**Kick-off: 125 mm drill press vise**

Small workshops and schools buy our drills and then hold the work by hand or with clamps. We need a low vise for the drill table: one fixed jaw, one moving jaw, no swivel or tilt, in the 125 mm trade size (jaw width). Plan for 6,000 a year at a works cost of 20 euros or less.

**It must fit**
- Tables from 250 mm square, with the whole base on the table.
- Two parallel table slots, 160 mm between centres, with M12 bolts.
- No more than 75 mm above the table while drilling.
- No more than 4.5 kg, so that one hand can set it.

**It must do**
- Open to at least 110 mm and close fully.
- Hold flat work, and round bar of 6 to 20 mm, upright or lying.
- Let a 13 mm drill break through work on the vise's centreline without touching the vise.
- Give 1.5 kN from a bare-hand twist of 5 N m.
- Give 7 kN from a 300 N push on the handle, with the work at mid-width, at any jaw height and opening. That push must not bend or break anything.
- Keep its grip under drilling vibration.
- Let the moving jaw twist no more than 0.5 degrees in its guide.

It will live among chips and cutting fluid. The user must be able to replace worn gripping faces with ordinary keys.

We are a hand-tool works with our own foundry. The moulding line can set only one core in a mould, and assembly has no fitters to scrape or shim.

## Design

## What a 300 N push does to a small vise

Twisting by hand sets the jaw; the 300 N push sizes the parts. I take 73 mm as the handle's lever: 300 N x 0.073 m = 22 N m. A greased 16 mm screw with 4 mm pitch needs about 2.3 N m per kN, tip friction included (friction 0.15), so the thrust is 22 / 2.3 = 9.6 kN.

The worst place for it is the top edge of the jaws, 65 mm above the table. The screw runs at 48 mm, so the moving jaw is tipped by 9.6 kN x 17 mm = 163 N m. The fixed jaw is bent back, and the frame is stretched and bent between the fixed jaw and the nut.

## Choosing the layout

The drill must break through, so the middle of the bed is an open window between two ways. The moving jaw has a tongue in that window.

| Question | Chosen | Alternative | Why it loses |
|---|---|---|---|
| Guide and frame | Two cast ways, one piece with the fixed jaw and nut | Two 16 mm steel rods at way height | 9.6 kN x 28 mm = 269 N m; per rod 134 N m / 402 mm³ = 334 MPa, with more pieces to fit |
| Frame metal | Ductile iron | Grey iron | I estimate 227 MPa at the worst point; EN-GJL-250 breaks at a nominal 250 MPa, and in 15 mm walls perhaps at only 225 MPa |
| | | Aluminium, for the mass | I estimate 185 MPa at the window corners; common sand-cast grades yield at 100 to 200 MPa |
| Thread | Tr16x4 | M16x2 | 63 turns over the full opening, against 31 |
| | | Two-start, 8 mm lead | Lead angle 10.3°, over the friction angle of 8.8°: the thread would no longer lock itself |
| Nut | Thread tapped in the frame | Bronze bush | An extra piece and fit, for a thread pressure of only 16.8 MPa; the 20 euro aim decides |
| Handle | Knurled grip with a loose bar | Bar kept in the spindle | Upright, even a centred 90 mm bar reaches 93 mm, over the 75 mm limit |

## A bed that is open in the middle

The base is 220 x 189 mm. Four cast slots, 16 mm wide at 158 mm centres, accept M12 bolts 154 to 162 mm apart. Two open notches at mid-length take a single pair of bolts.

The ways stand 37 mm above the table, beside a window 50 mm wide. The underside is hollow to save iron, and one core forms it. The side walls are 7 mm thick. The ways are 15 mm thick beside the window and 6 mm over the outer pockets. Bolsters under the fixed jaw and nut boss carry their moments into the side walls.

At the plate's ledge the fixed jaw is 12.5 mm thick. Without its ribs, 9.6 kN x 22 mm over 125 x 12.5² / 6 mm³ gives 65 MPa. The window corners are worse, hence their 6 mm radius.

## Stopping the moving jaw from lifting and twisting

The tongue is 49.8 mm wide, with 33 mm of straight flank. Free twist is 0.2 / 33 rad = 0.35°. To gain that length without blocking the drill, its nose runs on under the moving plate, 7 mm below the ways. A 13 mm drill point is 3.9 mm long. The nose enters a nook under the fixed jaw when the vise shuts.

A keeper plate under the tongue stops the jaw from lifting. The tongue is 0.2 mm deeper than the ways are thick, so its screws are tightened fully and the jaw still slides. No gib needs adjusting.

Wide open, the jaw tips over the end of the ways, 27.7 mm from the keeper's front edge: 163 N m / 27.7 mm = 5.9 kN of lift. At the keeper's holes this gives 2.95 kN x 12.5 mm / 350 mm³ = 105 MPa nominal.

## Pushing, pulling and turning the screw

The screw's 11.4 mm tip pushes on the floor of a greased socket. A dog point set screw in a ring groove pulls the jaw back. The groove leaves 2 mm for socket wear before the dog takes thrust.

The screw's hardest case is the hand pushing sideways with the vise wide open. The cross hole is then 176 mm outside the nut: 300 N x 176 mm / 149 mm³ = 354 MPa at the 11.5 mm core. Structural steel S355 would have no margin left, so I use tempered 42CrMo4.

The bar is 9 mm thick and 90 mm long. Pushed to one side it gives the 73 mm lever.

## Gripping faces

Bare iron would wear, so each jaw carries a hardened steel plate on two countersunk screws. The fixed plate has three upright V-grooves and one lengthwise. The lengthwise groove crosses the screw heads, so these are sunk 2 mm further and the plate is 10 mm thick. The plain plate needs only 6 mm.

## Pieces and how the works makes them

| Piece | Material | Process | What it asks of the shape |
|---|---|---|---|
| Body | Ductile iron EN-GJS-500-7 | Sand cast on one core, milled, drilled, tapped, painted | Draft, fillets, 2 to 2.5 mm of stock; slots left as cast |
| Sliding jaw | The same | Sand cast without a core, milled, drilled, tapped, painted | Pockets open upward |
| Jaw plates (2) | C45 | Flat bar, milled, drilled, hardened, ground, blackened | No threads; rounded groove roots |
| Keeper | S355 | Laser cut, tumbled, zinc plated | Flat outline, round corners |
| Lead screw | 42CrMo4 | Turned, shank knurled, thread cut, blackened | Tip smaller than the nut's core |
| Grip | 11SMnPb30 | Turned, bored, knurled, cross-drilled, blackened | Plain band at the cross hole |
| Tommy bar | 42CrMo4 | Parted from drawn rod, chamfered, blackened | Stock diameter |

Bought: four M6x16 countersunk screws, two M8x25 hexagon screws with lock washers, and one M6x10 dog point set screw.

## Putting it together without a fitter

1. Screw the plates to their jaws.
2. Lower the sliding jaw into the window and slide it forward, so that its nose passes under the body.
3. Turn the vise over and fit the keeper.
4. Press the grip on the screw's knurled shank.
5. Run the screw through the nut from outside, into the socket.
6. Turn the set screw home with thread locker, then back half a turn, which leaves 0.5 mm of clearance.

## Check against the brief

| Target | Verdict |
|---|---|
| 125 mm size | Met: plates 125 mm wide |
| Open at least 110 mm, close fully | Met: 0 to 125.5 mm |
| Base on a 250 mm table | Met: 220 x 189 mm |
| M12 bolts at 160 mm | Met: the slots accept 154 to 162 mm |
| Height up to 75 mm while drilling | Met: 66 mm, bar taken out |
| Mass up to 4.5 kg | **Missed.** I set 4.4 kg as the specification; the vise comes to about 5.1 kg |
| Bar of 6 to 20 mm | Met: each size bears on both edges of a 4 mm groove, upright or lying, though a 20 mm bar sinks in only 0.2 mm |
| 13 mm drill breaks through | Met on the centreline: 7 mm of depth for a 3.9 mm point |
| 1.5 kN by bare hand | Met: 1.8 kN at the top edge, wide open |
| 7 kN from 300 N | Not shown: 8.1 kN at the top edge, wide open, after guide friction, but the push also loads the nut sideways. If the nut's 26 mm take that alone, friction costs about 2 x 300 N x 176 mm / 26 mm x 0.15 x 7 mm = 4.3 N m, which leaves 8.1 x 17.7 / 22 = 6.5 kN. The nut's length and the lever have to be worked out again, then tested |
| Nothing bends or breaks | To be tested; by the sum the iron, which yields at 320 MPa, has an estimated 1.7 at the window corner by the nut, and 320 / 227 = 1.4 at the worst point |
| Holds under vibration | To be tested; lead angle 5.2° against a friction angle of 8.8° |
| Twist up to 0.5° | Met at the drawn sizes only: 0.35°. The limit is reached at 33 mm x tan 0.5° = 0.29 mm of play, so the tolerances of tongue and window, still to be set, may add only 0.08 mm together |
| Faces replaceable | Met: two screws each, for a 4 mm hexagon key |
| Chips and cutting fluid | To be tested; the bare ways and seats need oil |
| One core, no scraping or shimming | Met: one core, in the body; the keeper is simply screwed tight |
| Works cost of 20 euros | Not costed: castings, machining and bought parts have to be priced at 6,000 a year before release |

Grey iron would be at its limit, with 250 / 227 = 1.1 at best, so both castings are of ductile iron EN-GJS-500-7. It costs more to cast, which counts against the 20 euros, and the foundry has to confirm that it can pour it; a first casting should be proof loaded.

For the mass, 5.1 - 4.4 = 0.7 kg must come out of the castings where the push strains them least, since thinner iron at the window corners would use up the 1.4. The lighter castings have to be worked out for the same push.

Other trade-offs:

- Work in an outer groove gets at most about 7.2 kN, even before the nut's sideways friction, because the tongue's flanks rub.
- The plates start 6 mm above the ways, so they hold flat work thicker than that, but thinner work needs parallels. None come with the vise yet; whether to add a pair is a question for the buyer.
- On a table that runs under the grip, only a centred bar swings clear. Its lever is 45 mm at most, which gives under 300 N x 45 mm / 2.3 = 5.9 kN; for more, the bar must be slid out and pushed in strokes above the table. The buyer has to be asked whether that will do.
- The bar must not be lengthened or struck. Some users will do so, so it must be of a softer steel that stands the 300 N push (300 N x 61 mm / 71.6 mm³ = 256 MPa beside the grip) but bends before a casting breaks; the grade has to be found by test.

The model that follows still has the full 5.1 kg, the 42CrMo4 bar, and a nut and lever not shown to give 7 kN. All three hold up its release.

design.py (build123d, millimetres) builds the pieces and their assembly, and ends with product, the parts list, where each made piece names the folder of its shop programs. Its other words: bodies: what moves as one, the first standing still; joins: how the copies of a body hold; joints: a tree, each at 0 in the pose drawn; loose: taken away before the rest moves; stops: copies that meet at the end of a range; loops: pins that close a linkage; order: each copy with the way it comes from, and how far; show: about six seconds of the product at work; stands: false if it is held, hung or bolted down; mounted: what a wall, door or bench holds; yearly: how many are made in a year; spec: the ratings, loads, sizes and flows of such a product; lead: screwed in along its way.

FILE: design.py
"""Drill press vise, 125 mm. X runs from the fixed jaw to the grip; the underside is z = 0."""

from math import radians, tan

from build123d import *


# Both castings: ductile iron EN-GJS-500-7
DRAFT = 1.5
STOCK, WINDOW_STOCK = 2, 2.5  # on machined faces
ROOT_R, CORNER_R, EDGE_R = 3, 2, 1.5

# Body: base and bed
BASE_L, BASE_W, BASE_R, FLANGE_T = 220, 189, 6, 11
SLOT_L, SLOT_W, SLOT_PITCH_X, SLOT_PITCH_Y = 78, 16, 116, 158  # for M12 or M14 table bolts
BED_W, DECK_Z = 120, 36
WAY_X1, WAY_Z, STEP_R = 184, 37, 6
SWEEP_R = 5  # milled from the fixed jaw down into the ways
WINDOW_X0, WINDOW_X1, WINDOW_W = 32.5, 190, 50
WINDOW_R = 6  # corners left by the end mill
NOOK_X, NOOK_Z = 19.5, 31  # takes the tongue's nose when the jaws are shut
RUNNER_Z = 22
TUNNEL_W, MOUTH_W, CORE_PRINT = 106, 129, 20  # the hollow underside
BOLSTER_X0, BOLSTER_X1, BOLSTER_Z = 35, 191, 13
ARCH_W, ARCH_Z = 32, 25  # between the bolsters
TRACK_X0, TRACK_W, TRACK_R, TRACK_ROOT_R = 28, 68, 9, 1.5  # the runners, milled for the keeper
POCKET_X0, POCKET_X1, POCKET_W, POCKET_Z = 40, 168, 21.5, 31  # under each way

# Body: fixed jaw (its heel is the casting behind the plate) and nut boss
JAW_W, JAW_Z, RIB_W = 125, 63, 12.5
HEEL_X, HEEL_W, HEEL_SLOPE, HEEL_CHAMFER = 5, 127, 3, 3.5
RECESS_X, RECESS_W, RECESS_SLOPE = 7.5, 95, 4.5  # at the foot, between the heel's ribs
SEAT_X, LEDGE_X = 22.5, 27
NUT_X, NUT_W, NUT_SLOPE, NUT_Z, NUT_ROOT_R = 192, 57, 7, 66, 4
NUT_SINK_D = 17  # leads the tap and the screw in
AXIS_Z = 48

# Jaw plates
PLATE_Z, PLATE_H, FIXED_T, MOVING_T = 43, 22, 10, 6
VEE_DEPTH, VEE_Z, VEE_PITCH = 2, 52.5, 37.5
RELIEF_D, RELIEF_DEPTH = 1.5, 2.2  # rounds each groove's root against quench cracks
PLATE_SCREW_PITCH = 50
FIXED_SINK = 2  # counterbore that keeps the heads below the grooves
GAP = 8.5

# Sliding jaw, from its plate seat
SLIDER_L, SLIDER_WALL, SLIDER_FLOOR_Z, FLOOR_R = 26.5, 12, 43, 4
SHOULDER_L, SHOULDER_H = 8, 6.5
BOSS_W, BOSS_Z, BOSS_R = 29, 62, 7
TONGUE_L, TONGUE_R = 26, 6
NOSE_L, NOSE_Z, NOSE_R = 16, 30, 3  # the tongue runs on under the plate, low enough for a drill to break through
PLAY = 0.2  # of the tongue in the window and of the keeper under the runners
SOCKET_D, SOCKET_X, SOCKET_SINK_D = 12, 10, 14  # greased
DOG_X = 19.5  # set screw
DOG_CLEAR = 0.5  # over the groove's floor: the set screw is turned home, then back half a turn

# Keeper and its tapped holes
KEEPER_X, KEEPER_L, KEEPER_W, KEEPER_T, KEEPER_R, KEEPER_PITCH = 7, 30, 64, 10, 5, 32
KEEPER_TAP_L, KEEPER_DRILL_L = 15.5, 19

# Lead screw, from its tip: Tr16x4 after ISO 2904
THREAD_D, CORE_D, PITCH, ROOT_W, FLANK = 16, 11.5, 4, 1.4, 15
THREAD_Z0, THREAD_Z1, NECK_D = 18, 180, 14
TIP_D, TIP_CHAMFER = 11.4, 0.3  # as large as the thread's core allows
GROOVE_D, GROOVE_Z, GROOVE_W = 7, 7, 6.5  # the socket can wear 2 deep before the dog takes any thrust
SHANK_D, SHANK_L, SHANK_CHAMFER = 12.03, 24, 1  # straight knurled, and pressed into the grip up to the neck's shoulder

# Grip, from its inner end
GRIP_Z, GRIP_D, GRIP_L = 185, 26, 74
GRIP_CHAMFER, END_CHAMFER = 1, 2
BAND_D, BAND_L, BAND_Z = 24, 21, 36
KNURL_TEETH, KNURL_ROW = 36, 2  # points round the grip, and the pitch of their rows
KNURL_DEPTH, KNURL_APEX = 0.2, 1.5  # a point's flat top, and where its flanks would meet, over the root
CROSS_D, CROSS_TILT = 9.5, 20
BORE_D, BORE_L, BORE_CHAMFER = 12, 26, 0.5

# Tommy bar
BAR_D, BAR_Y, BAR_CHAMFER = 9, -90, 0.5
BAR_L = 90  # centred in the grip, it swings clear of the table

# Standard parts
M6, M6_CORE, M6_CLEAR, M6_L = 6, 5, 6.6, 16
SUNK_D, SUNK_H, SINK_D = 13.44, 3.72, 14  # ISO 10642 head and its seat
M8, M8_CORE, M8_CLEAR, M8_L = 8, 6.8, 9, 25
HEX_AF, HEX_H = 13, 5.3  # ISO 4017 head
WASHER_D, WASHER_BORE, WASHER_T = 14.8, 8.1, 2  # DIN 127 B
SET_L, DOG_D, DOG_L = 10, 4, 3  # ISO 4028 M6, long dog

LEAN = tan(radians(DRAFT))
PLATE_SCREW_Z = PLATE_Z + PLATE_H / 2
SLIDER_X = SEAT_X + FIXED_T + GAP + MOVING_T
HEAD_DROP = (SINK_D - SUNK_D) / 2
TONGUE_Z = RUNNER_Z - PLAY
BAR_X, BAR_Z = SEAT_X + FIXED_T + GAP / 2, WAY_Z + BAR_D / 2
NUT_X1 = BASE_L - LEAN * (AXIS_Z + STOCK)
SCREW_L = GRIP_Z + SHANK_L
TRAVEL = WINDOW_X1 - SLIDER_X - TONGUE_L
ON_FLOOR = (Align.CENTER, Align.CENTER, Align.MIN)
HANGING = (Align.CENTER, Align.CENTER, Align.MAX)


def walls(shape):
    return [face for face in shape.faces() if abs(face.normal_at().Z) < 0.5]


def rim(shape):
    return shape.faces().sort_by(Axis.Z)[-1].edges()


def level(edges, z):
    return edges.filter_by(lambda edge: all(abs((edge @ t).Z - z) < 0.01 for t in (0, 0.5, 1)))


def within(edges, x0, x1, width):
    return edges.filter_by(lambda edge: x0 < edge.center().X < x1 and abs(edge.center().Y) < width / 2)


def sharp(shape, but=()):
    """The edges at which two faces meet at an angle."""
    normals = {}
    for face in shape.faces():
        for edge in face.edges():
            normals.setdefault(edge, []).append(face.normal_at(edge @ 0.5))
    return ShapeList(edge for edge, n in normals.items() if n[0].dot(n[-1]) < 0.99 and edge not in but)


def block(x0, x1, width, z0, z1, radius=0, y=0, angle=DRAFT):
    """A block of the given plan at z0, with its walls drafted toward z1."""
    with BuildPart() as part:
        with BuildSketch(Plane.XY.offset(z0)) as plan:
            with Locations(((x0 + x1) / 2, y)):
                Rectangle(x1 - x0, width)
            if radius:
                fillet(plan.vertices(), radius)
        extrude(amount=z1 - z0)
        if angle:
            draft(walls(part), Plane.XY.offset(z0), angle if z1 > z0 else -angle)
    return part.part


def body_core():
    """The hollow under the bed. It leaves two bolsters each under the fixed jaw and the nut boss, which carry their moments to the side walls."""
    start, end, roof = -CORE_PRINT, BASE_L + CORE_PRINT, RUNNER_Z - STOCK
    pocket_y = (TUNNEL_W - POCKET_W) / 2
    rooms = [(start, end, ARCH_W, ARCH_Z, 0), (BOLSTER_X0, BOLSTER_X1, TUNNEL_W, roof, 0),
             (NOOK_X - 1, TRACK_X0 + TRACK_R, WINDOW_W + 2 * STOCK, roof, 0), (TRACK_X0 - 1, BOLSTER_X1, TRACK_W + STOCK, roof, 0),
             *((POCKET_X0, POCKET_X1, POCKET_W, POCKET_Z, y) for y in (-pocket_y, pocket_y))]
    with BuildPart() as core:
        add(block(start, end, MOUTH_W, -STOCK, BOLSTER_Z, angle=45))
        for x0, x1, width, top, y in rooms:
            room = block(x0, x1, width, -STOCK, top, 2 * ROOT_R, y)
            add(room.fillet(ROOT_R, rim(room)))
    return core.part


def fixed_jaw():
    """The fixed jaw as cast: a wall with a rib at each end of its back, on a filleted foot."""
    with BuildPart() as heel:
        add(block(HEEL_X, LEDGE_X, HEEL_W, FLANGE_T, JAW_Z))
        draft(heel.faces().sort_by(Axis.X)[0], Plane.XY.offset(FLANGE_T), HEEL_SLOPE)
        chamfer(rim(heel).sort_by(Axis.X)[0], HEEL_CHAMFER)
        add(block(-RIB_W, RECESS_X, RECESS_W, FLANGE_T, JAW_Z, ROOT_R, angle=-RECESS_SLOPE), mode=Mode.SUBTRACT)
        fillet(sharp(heel, but=level(heel.edges(), FLANGE_T)), EDGE_R)
        add(block(HEEL_X - ROOT_R, LEDGE_X + 2 * ROOT_R, HEEL_W + 4 * ROOT_R, FLANGE_T - 1, FLANGE_T, angle=0))
        fillet(within(level(sharp(heel), FLANGE_T), HEEL_X - 1, LEDGE_X + 1, HEEL_W + 1), ROOT_R)
    return heel.part


def nut_boss():
    with BuildPart() as boss:
        add(block(NUT_X - LEAN * (WAY_Z - DECK_Z), BASE_L - LEAN * (DECK_Z + STOCK), NUT_W, DECK_Z, NUT_Z))
        flanks = boss.faces().sort_by(Axis.Y)
        draft([flanks[0], flanks[-1]], Plane.XY.offset(DECK_Z), NUT_SLOPE)
        fillet(sharp(boss, but=[*level(boss.edges(), DECK_Z), *boss.faces().sort_by(Axis.X)[-1].edges()]), CORNER_R)
    return boss.part


def groove(x0, x1, z, radius):
    """A cast channel right across the bed."""
    channel = block(x0, x1, BASE_W, z, JAW_Z, angle=-DRAFT)
    return channel.fillet(radius, level(channel.edges(), z).filter_by(Axis.Y))


def raised_ways():
    """The raised part of the bed: it sweeps down from the fixed jaw, and steps down gently short of the nut boss."""
    with BuildPart() as ways:
        add(block(SEAT_X, NUT_X - ROOT_R, BED_W, -STOCK, WAY_Z + STOCK))
        add(block(SEAT_X, LEDGE_X + SWEEP_R, BED_W, -STOCK, PLATE_Z + STOCK))
        add(groove(LEDGE_X + STOCK, BASE_L, WAY_Z + STOCK, ROOT_R), mode=Mode.SUBTRACT)
        add(groove(WAY_X1 - STEP_R / 2, BASE_L, DECK_Z, STEP_R), mode=Mode.SUBTRACT)
    return ways.part


def body_casting():
    with BuildPart() as casting:
        # Base, with four slots and two notches
        with BuildSketch(Plane.XY.offset(-STOCK)) as plan:
            with Locations((BASE_L / 2, 0)):
                RectangleRounded(BASE_L, BASE_W, BASE_R)
                with GridLocations(SLOT_PITCH_X, SLOT_PITCH_Y, 2, 2):
                    SlotOverall(SLOT_L, SLOT_W, mode=Mode.SUBTRACT)
                with GridLocations(0, SLOT_PITCH_Y + SLOT_L - SLOT_W, 1, 2):
                    SlotOverall(SLOT_L, SLOT_W, rotation=90, mode=Mode.SUBTRACT)
            fillet([v for v in plan.vertices() if abs(v.X - BASE_L / 2) < SLOT_W and abs(v.Y) > BASE_W / 2 - 1], ROOT_R)
        extrude(amount=STOCK + FLANGE_T)
        draft(walls(casting), Plane.XY.offset(-STOCK), DRAFT)
        # Bed and nut boss, flush with the base's end
        bed = block(SEAT_X, BASE_L, BED_W, -STOCK, DECK_Z)
        add(bed.fillet(CORNER_R, rim(bed).filter_by(Axis.X)))
        fillet(within(level(casting.edges(), FLANGE_T), LEDGE_X, NUT_X, BED_W), ROOT_R)
        add(nut_boss())
        fillet(within(level(sharp(casting), DECK_Z), WINDOW_X1, BASE_L - CORNER_R, BED_W), NUT_ROOT_R)
        covered = within(casting.edges(), HEEL_X, NUT_X, HEEL_W)
        fillet(sharp(casting, but=[*covered, *level(casting.edges(), -STOCK)]), EDGE_R)
        # Ways and fixed jaw
        add(raised_ways())
        add(fixed_jaw())
        fillet(within(sharp(casting), LEDGE_X - 1, LEDGE_X, BED_W).filter_by(lambda edge: FLANGE_T + ROOT_R < edge.center().Z < DECK_Z), CORNER_R)
        # Window and hollow underside
        add(block(WINDOW_X0 + WINDOW_STOCK, WINDOW_X1 - WINDOW_STOCK, WINDOW_W - 2 * WINDOW_STOCK,
                  RUNNER_Z - STOCK, WAY_Z + STOCK, WINDOW_R, angle=-DRAFT), mode=Mode.SUBTRACT)
        add(body_core(), mode=Mode.SUBTRACT)
    return casting.part


def make_body():
    with BuildPart() as body:
        add(body_casting())
        # Underside, runners, window, ways and plate seat
        split(bisect_by=Plane.XY)
        track = block(TRACK_X0, WINDOW_X1, TRACK_W, 0, RUNNER_Z, TRACK_R, angle=0)
        add(track.fillet(TRACK_ROOT_R, rim(track)), mode=Mode.SUBTRACT)
        add(block(WINDOW_X0, WINDOW_X1, WINDOW_W, 0, NUT_Z, WINDOW_R, angle=0), mode=Mode.SUBTRACT)
        add(block(NOOK_X, WINDOW_X1, WINDOW_W, 0, NOOK_Z, WINDOW_R, angle=0), mode=Mode.SUBTRACT)
        ways = block(LEDGE_X, WAY_X1 + CORNER_R, BASE_W, WAY_Z, NUT_Z, angle=0)
        add(ways.fillet(SWEEP_R, level(ways.edges(), WAY_Z).sort_by(Axis.X)[:1]), mode=Mode.SUBTRACT)
        add(block(SEAT_X, LEDGE_X, BASE_W, PLATE_Z, NUT_Z, angle=0), mode=Mode.SUBTRACT)
        # Tapped holes for the plate screws and the lead screw
        with BuildSketch(Plane.YZ), Locations((0, PLATE_SCREW_Z)), GridLocations(PLATE_SCREW_PITCH, 0, 2, 1):
            Circle(M6 / 2)
        extrude(amount=LEDGE_X, mode=Mode.SUBTRACT)
        with Locations(Plane.YZ.offset(NUT_X1)), Locations((0, AXIS_Z)):
            CounterSinkHole(THREAD_D / 2, NUT_SINK_D / 2, NUT_X1 - WINDOW_X1, counter_sink_angle=90)
    return body.part


def jaw_pocket():
    """The hollow in the sliding jaw's back, round the boss for the lead screw."""
    with BuildPart() as pocket:
        add(block(SLIDER_WALL, 2 * SLIDER_L, JAW_W - 2 * RIB_W, SLIDER_FLOOR_Z, JAW_Z + 2 * ROOT_R, angle=-DRAFT))
        boss = block(0, 3 * SLIDER_L, BOSS_W, WAY_Z, BOSS_Z)
        add(boss.fillet(BOSS_R, rim(boss).filter_by(Axis.X)), mode=Mode.SUBTRACT)
        fillet(level(pocket.edges(), SLIDER_FLOOR_Z).filter_by(Axis.X), FLOOR_R)
        fillet(pocket.faces().sort_by(Axis.X)[0].edges().filter_by_position(Axis.Z, 0, JAW_Z), CORNER_R)
    return pocket.part


def sliding_jaw_casting():
    parting = WAY_Z - STOCK
    front, back = -STOCK - 0.5, SLIDER_L + LEAN * STOCK
    with BuildPart() as casting:
        # Wall, floor, two shoulders and the boss
        add(block(front, back, JAW_W, parting, JAW_Z))
        add(jaw_pocket(), mode=Mode.SUBTRACT)
        chamfer(rim(casting).sort_by(Axis.X)[-2:], SHOULDER_L, SHOULDER_H, reference=casting.faces().sort_by(Axis.Z)[-1])
        fillet(sharp(casting).filter_by(lambda edge: edge.center().X > 0 and edge.center().Z > WAY_Z), EDGE_R)
        # Tongue
        add(block(-NOSE_L - STOCK, TONGUE_L + STOCK, WINDOW_W + 2 * STOCK, parting, TONGUE_Z - STOCK))
        fillet(within(level(casting.edges(), parting).filter_by(Axis.X), 0, TONGUE_L, BED_W), CORNER_R)
        fillet(within(level(casting.edges(), parting), front - 1, 0, WINDOW_W), CORNER_R)
    return casting.part


def make_sliding_jaw():
    with BuildPart() as jaw:
        add(sliding_jaw_casting())
        # Sole, tongue and plate seat
        split(bisect_by=Plane.XY.offset(WAY_Z))
        with BuildSketch(Plane.XY.offset(WAY_Z)) as tongue:
            with Locations(((TONGUE_L - NOSE_L) / 2, 0)):
                Rectangle(NOSE_L + TONGUE_L, WINDOW_W - PLAY)
            fillet(tongue.vertices().group_by(Axis.X)[0], NOSE_R)
            fillet(tongue.vertices().group_by(Axis.X)[-1], TONGUE_R)
        extrude(amount=TONGUE_Z - WAY_Z)
        add(block(-NOSE_L, 0, JAW_W, NOSE_Z, JAW_Z, angle=0), mode=Mode.SUBTRACT)
        # Socket, and tapped holes for the plate, the set screw and the keeper
        with Locations(Plane.YZ.offset(SLIDER_L)), Locations((0, AXIS_Z)):
            CounterSinkHole(SOCKET_D / 2, SOCKET_SINK_D / 2, SLIDER_L - SOCKET_X, counter_sink_angle=90)
        with BuildSketch(Plane.YZ), Locations((0, PLATE_SCREW_Z)), GridLocations(PLATE_SCREW_PITCH, 0, 2, 1):
            Circle(M6 / 2)
        extrude(amount=SLIDER_L, mode=Mode.SUBTRACT)
        with Locations((DOG_X, 0, AXIS_Z)):
            Cylinder(M6 / 2, BOSS_Z, align=ON_FLOOR, mode=Mode.SUBTRACT)
        with Locations((KEEPER_X, 0, TONGUE_Z)), GridLocations(0, KEEPER_PITCH, 1, 2):
            Cylinder(M8 / 2, KEEPER_TAP_L, align=ON_FLOOR, mode=Mode.SUBTRACT)
            Cylinder(M8_CORE / 2, KEEPER_DRILL_L, align=ON_FLOOR, mode=Mode.SUBTRACT)
    return jaw.part


def jaw_plate(thickness, sink=0):
    """A jaw plate lying on its back, long in X, its top edge toward +Y."""
    with BuildPart() as plate:
        Box(JAW_W, PLATE_H, thickness, align=ON_FLOOR)
        with Locations((0, 0, thickness - sink)), GridLocations(PLATE_SCREW_PITCH, 0, 2, 1):
            CounterSinkHole(M6_CLEAR / 2, SINK_D / 2, counter_sink_angle=90)
    return plate.part


def make_fixed_plate():
    with BuildSketch() as vee:
        Polygon((-VEE_DEPTH, 0), (0, -VEE_DEPTH), (VEE_DEPTH, 0), align=None)
        SlotOverall(2 * RELIEF_DEPTH, RELIEF_D, rotation=90)
    with BuildPart() as plate:
        add(jaw_plate(FIXED_T, FIXED_SINK))
        with BuildSketch(Plane.XZ), Locations((0, FIXED_T)), GridLocations(VEE_PITCH, 0, 3, 1):
            add(vee.sketch)
        extrude(amount=PLATE_H, both=True, mode=Mode.SUBTRACT)
        with BuildSketch(Plane.YZ), Locations((VEE_Z - PLATE_SCREW_Z, FIXED_T)):
            add(vee.sketch)
        extrude(amount=JAW_W, both=True, mode=Mode.SUBTRACT)
    return plate.part


def make_moving_plate():
    return jaw_plate(MOVING_T)


def make_keeper():
    with BuildPart() as keeper:
        with BuildSketch():
            RectangleRounded(KEEPER_L, KEEPER_W, KEEPER_R)
            with GridLocations(0, KEEPER_PITCH, 1, 2):
                Circle(M8_CLEAR / 2, mode=Mode.SUBTRACT)
        extrude(amount=KEEPER_T)
    return keeper.part


def make_lead_screw():
    tip, waist, major, core, neck, shank = TIP_D / 2, GROOVE_D / 2, THREAD_D / 2, CORE_D / 2, NECK_D / 2, SHANK_D / 2
    with BuildPart() as turn:  # one turn of the thread's groove
        with BuildLine() as path:
            Helix(PITCH, PITCH, core)
        with BuildSketch(Plane.XZ), Locations((core, 0)):
            depth = major + 0.5 - core
            Trapezoid(ROOT_W + 2 * depth * tan(radians(FLANK)), depth, 90 - FLANK, rotation=90, align=(Align.CENTER, Align.MAX))
        sweep(path=path.line, is_frenet=True)
    with BuildPart() as screw:
        with BuildSketch(Plane.XZ):
            Polygon((0, 0), (tip - TIP_CHAMFER, 0), (tip, TIP_CHAMFER), (tip, GROOVE_Z), (waist, GROOVE_Z), (waist, GROOVE_Z + GROOVE_W),
                    (tip, GROOVE_Z + GROOVE_W), (tip, THREAD_Z0), (major, THREAD_Z0 + major - tip), (major, THREAD_Z1 - major + neck),
                    (neck, THREAD_Z1), (neck, GRIP_Z), (shank, GRIP_Z), (shank, SCREW_L - SHANK_CHAMFER),
                    (shank - SHANK_CHAMFER, SCREW_L), (0, SCREW_L), align=None)
        revolve(axis=Axis.Z)
        with Locations(*[(0, 0, z) for z in range(THREAD_Z1 - PITCH, THREAD_Z0 - PITCH, -PITCH)]):
            add(turn.part, mode=Mode.SUBTRACT)
    return screw.part


def knurled_bar():
    """A bar with a diamond knurl, a little longer than the grip: one flat-topped point, repeated round it in staggered rows."""
    turn, last = 180 / KNURL_TEETH, int(GRIP_L / KNURL_ROW) + 2
    root, up = Vector(GRIP_D / 2 - KNURL_DEPTH, 0, 0), Vector(0, 0, KNURL_ROW)
    apex = root + Vector(KNURL_APEX, 0, 0)
    foot = [root.rotate(Axis.Z, turn), root + up, root.rotate(Axis.Z, -turn), root - up]
    top = [corner + (apex - corner) * ((GRIP_D / 2 - corner.X) / (apex.X - corner.X)) for corner in foot]
    point = [top, *([foot[k - 1], foot[k], top[k], top[k - 1]] for k in range(4))]
    ends = {-1: [[-up, foot[3], side] for side in foot[::2]], last: [[up, foot[1], side] for side in foot[::2]]}
    faces = []
    for row in range(-1, last + 1):
        ring = [Pos(up * row) * place for place in PolarLocations(0, KNURL_TEETH, row * turn)]
        for corners in point + ends.get(row, []):
            faces += ring * Face(Wire.make_polygon(corners))
    return Solid(Shell(faces))

def make_grip():
    out, band, sink, bore = GRIP_D / 2 + 1, BAND_D / 2, BORE_D / 2 + BORE_CHAMFER, BORE_D / 2
    band_z0, band_z1 = BAND_Z - BAND_L / 2, BAND_Z + BAND_L / 2
    with BuildPart() as grip:
        # Bore, chamfers and plain band; the profile passes outside the knurls
        with BuildSketch(Plane.XZ):
            Polygon((0, BORE_L), (bore, BORE_L), (bore, BORE_CHAMFER), (sink, 0), (GRIP_D / 2 - GRIP_CHAMFER, 0), (out, GRIP_CHAMFER + 1),
                    (out, band_z0 - out + band), (band, band_z0), (band, band_z1), (out, band_z1 + out - band),
                    (out, GRIP_L - END_CHAMFER - 1), (GRIP_D / 2 - END_CHAMFER, GRIP_L), (0, GRIP_L), align=None)
        revolve(axis=Axis.Z)
        with Locations((0, 0, BAND_Z)):
            Cylinder(CROSS_D / 2, 2 * GRIP_D, rotation=(90, 0, 0), mode=Mode.SUBTRACT)
        add(knurled_bar(), mode=Mode.INTERSECT)
    return grip.part


def make_tommy_bar():
    with BuildPart() as bar:
        Cylinder(BAR_D / 2, BAR_L, align=ON_FLOOR)
        chamfer(bar.edges().filter_by(GeomType.CIRCLE), BAR_CHAMFER)
    return bar.part


def hexagon(across, depth, top):
    with BuildPart() as prism:
        with BuildSketch(Plane.XY.offset(top)):
            RegularPolygon(across / 2, 6, major_radius=False)
        extrude(amount=-depth)
    return prism.part

def make_plate_screw():
    with BuildPart() as screw:
        Cylinder(M6 / 2, M6_L, align=HANGING)
        Cone(M6 / 2, SUNK_D / 2, SUNK_H, align=HANGING)
        add(hexagon(4, 2.6, 0), mode=Mode.SUBTRACT)
    return screw.part


def make_keeper_screw():
    with BuildPart() as screw:
        Cylinder(M8 / 2, M8_L, align=HANGING)
        add(hexagon(HEX_AF, HEX_H, HEX_H))
    return screw.part


def make_lock_washer():
    with BuildPart() as washer:
        Cylinder(WASHER_D / 2, WASHER_T, align=ON_FLOOR)
        Hole(WASHER_BORE / 2)
        Box(WASHER_D, 0.4, 2 * WASHER_T, align=(Align.MIN, Align.CENTER, Align.CENTER), mode=Mode.SUBTRACT)
    return washer.part


def make_set_screw():
    with BuildPart() as screw:
        Cylinder(M6 / 2, SET_L - DOG_L, align=HANGING)
        Cylinder(DOG_D / 2, SET_L, align=HANGING)
        add(hexagon(3, 3.5, 0), mode=Mode.SUBTRACT)
    return screw.part


if __name__ == "__main__":
    plate_screw, keeper_screw, lock_washer = make_plate_screw(), make_keeper_screw(), make_lock_washer()
    slider = Pos(SLIDER_X, 0, 0)
    fixed = Plane((SEAT_X, 0, PLATE_SCREW_Z), x_dir=(0, 1, 0), z_dir=(1, 0, 0)).location
    moving = Plane((SLIDER_X, 0, PLATE_SCREW_Z), x_dir=(0, -1, 0), z_dir=(-1, 0, 0)).location
    keeper = slider * Pos(KEEPER_X, 0, TONGUE_Z) * Rot(180, 0, 0)
    spindle = slider * Pos(SOCKET_X, 0, AXIS_Z) * Rot(0, 90, 0) * Rot(0, 0, -CROSS_TILT)
    plate_holes = GridLocations(PLATE_SCREW_PITCH, 0, 2, 1).locations
    keeper_holes = GridLocations(0, KEEPER_PITCH, 1, 2).locations
    assembly = Compound(children=[
        make_body(),  # Body-1
        fixed * make_fixed_plate(),  # Fixed plate-1
        slider * make_sliding_jaw(),  # Sliding jaw-1
        moving * make_moving_plate(),  # Moving plate-1
        *[fixed * hole * Pos(0, 0, FIXED_T - FIXED_SINK - HEAD_DROP) * plate_screw for hole in plate_holes],  # Plate screw
        *[moving * hole * Pos(0, 0, MOVING_T - HEAD_DROP) * plate_screw for hole in plate_holes],  # Plate screw
        keeper * make_keeper(),  # Keeper-1
        *[keeper * hole * Pos(0, 0, KEEPER_T) * lock_washer for hole in keeper_holes],  # Lock washer
        *[keeper * hole * Pos(0, 0, KEEPER_T + WASHER_T) * keeper_screw for hole in keeper_holes],  # Keeper screw
        spindle * make_lead_screw(),  # Lead screw-1
        spindle * Pos(0, 0, GRIP_Z) * make_grip(),  # Grip-1
        slider * Pos(DOG_X, 0, AXIS_Z + GROOVE_D / 2 + DOG_CLEAR + SET_L) * make_set_screw(),  # Set screw-1
        Pos(BAR_X, BAR_Y, BAR_Z) * Rot(-90, 0, 0) * make_tommy_bar(),  # Tommy bar-1
    ])

DEGREES = 360 / PITCH  # of the grip, a millimetre of the jaw
RATED = 9600
product = {
    "name": "Drill press vise, 125 mm",
    "yearly": 6000,
    "pieces": {
        # Hammer paint, with ways, seats and threads bare and oiled; the nut's trapezoidal thread is tapped and drawn plain
        "Body": {"folder": "body", "material": "cast iron EN-GJS-500-7", "finish": "#55595c paint",
                 "threads": [{"male": False, "d": THREAD_D, "pitch": PITCH, "from": [NUT_X, 0, AXIS_Z], "to": [NUT_X1, 0, AXIS_Z]}]},
        "Sliding jaw": {"folder": "sliding_jaw", "material": "cast iron EN-GJS-500-7", "finish": "#55595c paint"},
        "Fixed plate": {"folder": "fixed_plate", "material": "steel C45", "finish": "blackened steel"},
        "Moving plate": {"folder": "moving_plate", "material": "steel C45", "finish": "blackened steel"},
        "Keeper": {"folder": "keeper", "material": "structural steel S355", "finish": "zinc steel"},
        "Lead screw": {"folder": "lead_screw", "material": "alloy steel 42CrMo4", "finish": "blackened steel"},
        "Grip": {"folder": "grip", "material": "free-cutting steel 11SMnPb30", "finish": "blackened steel"},
        "Tommy bar": {"folder": "tommy_bar", "material": "alloy steel 42CrMo4", "finish": "blackened steel"},
        "Plate screw": {"bought": "ISO10642 M6x16", "finish": "blackened steel"},
        "Keeper screw": {"bought": "ISO4017 M8x25"},
        "Lock washer": {"bought": "spring lock washer M8, DIN 127 B, 8.1 x 14.8 x 2", "material": "zinc steel", "finish": "zinc steel", "grams": 1.8},
        "Set screw": {"bought": "dog point set screw ISO 4028 M6x10, 45H", "material": "steel", "finish": "blackened steel", "grams": 1.4,
                      "threads": [{"male": True, "d": M6, "pitch": 1, "from": [0, 0, 0], "to": [0, 0, DOG_L - SET_L]}]},
    },
    "bodies": {
        "frame": ["Body-1", "Fixed plate-1", "Plate screw-1", "Plate screw-2"],
        "jaw": ["Sliding jaw-1", "Moving plate-1", "Plate screw-3", "Plate screw-4", "Keeper-1", "Lock washer-1", "Lock washer-2",
                "Keeper screw-1", "Keeper screw-2", "Set screw-1"],
        "spindle": ["Lead screw-1", "Grip-1"],
        "bar": ["Tommy bar-1"],
    },
    "joins": [["Grip-1", "Lead screw-1", "press"],  # the knurl on the shank carries the torque
              ["Set screw-1", "Sliding jaw-1", "glue"]],  # screwed in with thread locker, which a key can undo
    "joints": [
        # The thread locks itself, and so keeps the jaw where it is set
        {"name": "screw", "type": "screw", "on": "frame", "moves": "spindle", "at": [NUT_X, 0, AXIS_Z], "axis": [1, 0, 0], "pitch": PITCH,
         "range": [-GAP * DEGREES, TRAVEL * DEGREES]},
        {"name": "jaw", "type": "slide", "on": "frame", "moves": "jaw", "at": [SLIDER_X, 0, WAY_Z], "axis": [1, 0, 0], "range": [-GAP, TRAVEL]},
        {"name": "bar", "type": "slide", "on": "frame", "moves": "bar", "at": [BAR_X, 0, BAR_Z],
         "axis": [0, -1, 0], "range": [0, BAR_L], "loose": True},
    ],
    "loops": [{"between": ["spindle", "jaw"], "at": [SLIDER_X + SOCKET_X + GROOVE_Z / 2, 0, AXIS_Z], "axis": [1, 0, 0]}],
    "stops": [{"joint": "jaw", "at": -GAP, "between": ["Moving plate-1", "Fixed plate-1"]},
              {"joint": "jaw", "at": TRAVEL, "between": ["Sliding jaw-1", "Body-1"]}],
    "order": [
        {"put": ["Body-1"]},
        {"put": ["Fixed plate-1"], "from": [1, 0, 0], "travel": 30},
        {"put": ["Plate screw-1", "Plate screw-2"], "from": [1, 0, 0], "travel": 30},
        {"group": "jaw", "steps": [
            {"put": ["Sliding jaw-1"]},
            {"put": ["Moving plate-1"], "from": [-1, 0, 0], "travel": 30},
            {"put": ["Plate screw-3", "Plate screw-4"], "from": [-1, 0, 0], "travel": 30}]},
        {"put": ["@jaw"], "path": [[NOSE_L, 0, 0], [0, 0, 60]]},  # down into the window, then forward
        {"put": ["Keeper-1"], "from": [0, 0, -1], "travel": 40},  # with the vise turned over
        {"put": ["Lock washer-1", "Lock washer-2"], "from": [0, 0, -1], "travel": 40},
        {"put": ["Keeper screw-1", "Keeper screw-2"], "from": [0, 0, -1], "travel": 40},
        {"group": "spindle", "steps": [
            {"put": ["Lead screw-1"]},
            {"put": ["Grip-1"], "from": [1, 0, 0], "travel": 40}]},
        {"put": ["@spindle"], "from": [1, 0, 0], "travel": 180, "lead": PITCH, "at": [NUT_X, 0, AXIS_Z]},
        {"put": ["Set screw-1"], "from": [0, 0, 1], "travel": 20},
        {"put": ["Tommy bar-1"], "from": [0, -1, 0], "travel": BAR_L},
    ],
    "show": [{"move": {"screw": 80 * DEGREES}, "seconds": 2.5},
             {"move": {"screw": PITCH * DEGREES}, "seconds": 2.5},
             {"move": {"screw": 0}, "seconds": 1}],
    "stands": False,
    "mounted": ["Body-1"],
    "spec": {
        "size": [SLIDER_X + SOCKET_X + GRIP_Z + GRIP_L, BASE_W, NUT_Z],
        "grams": 4400,
        "work": [{"drive": "screw", "by": "hand", "out": "jaw", "travel": GAP + TRAVEL, "newtons": 2000}],  # on the grip alone
        "loads": [{"joint": "screw", "newton_metres": 22},  # a hand's full push, 73 out on the tommy bar, which gives the rated force
                  {"on": "Grip-1", "newtons": 300, "way": [0, 0, -1]},  # that push
                  {"on": "Fixed plate-1", "newtons": RATED, "way": [-1, 0, 0], "at": [SEAT_X + FIXED_T, 0, PLATE_Z + PLATE_H]},
                  {"on": "Moving plate-1", "newtons": RATED, "way": [1, 0, 0], "at": [SLIDER_X - MOVING_T, 0, PLATE_Z + PLATE_H]}],
    },
}
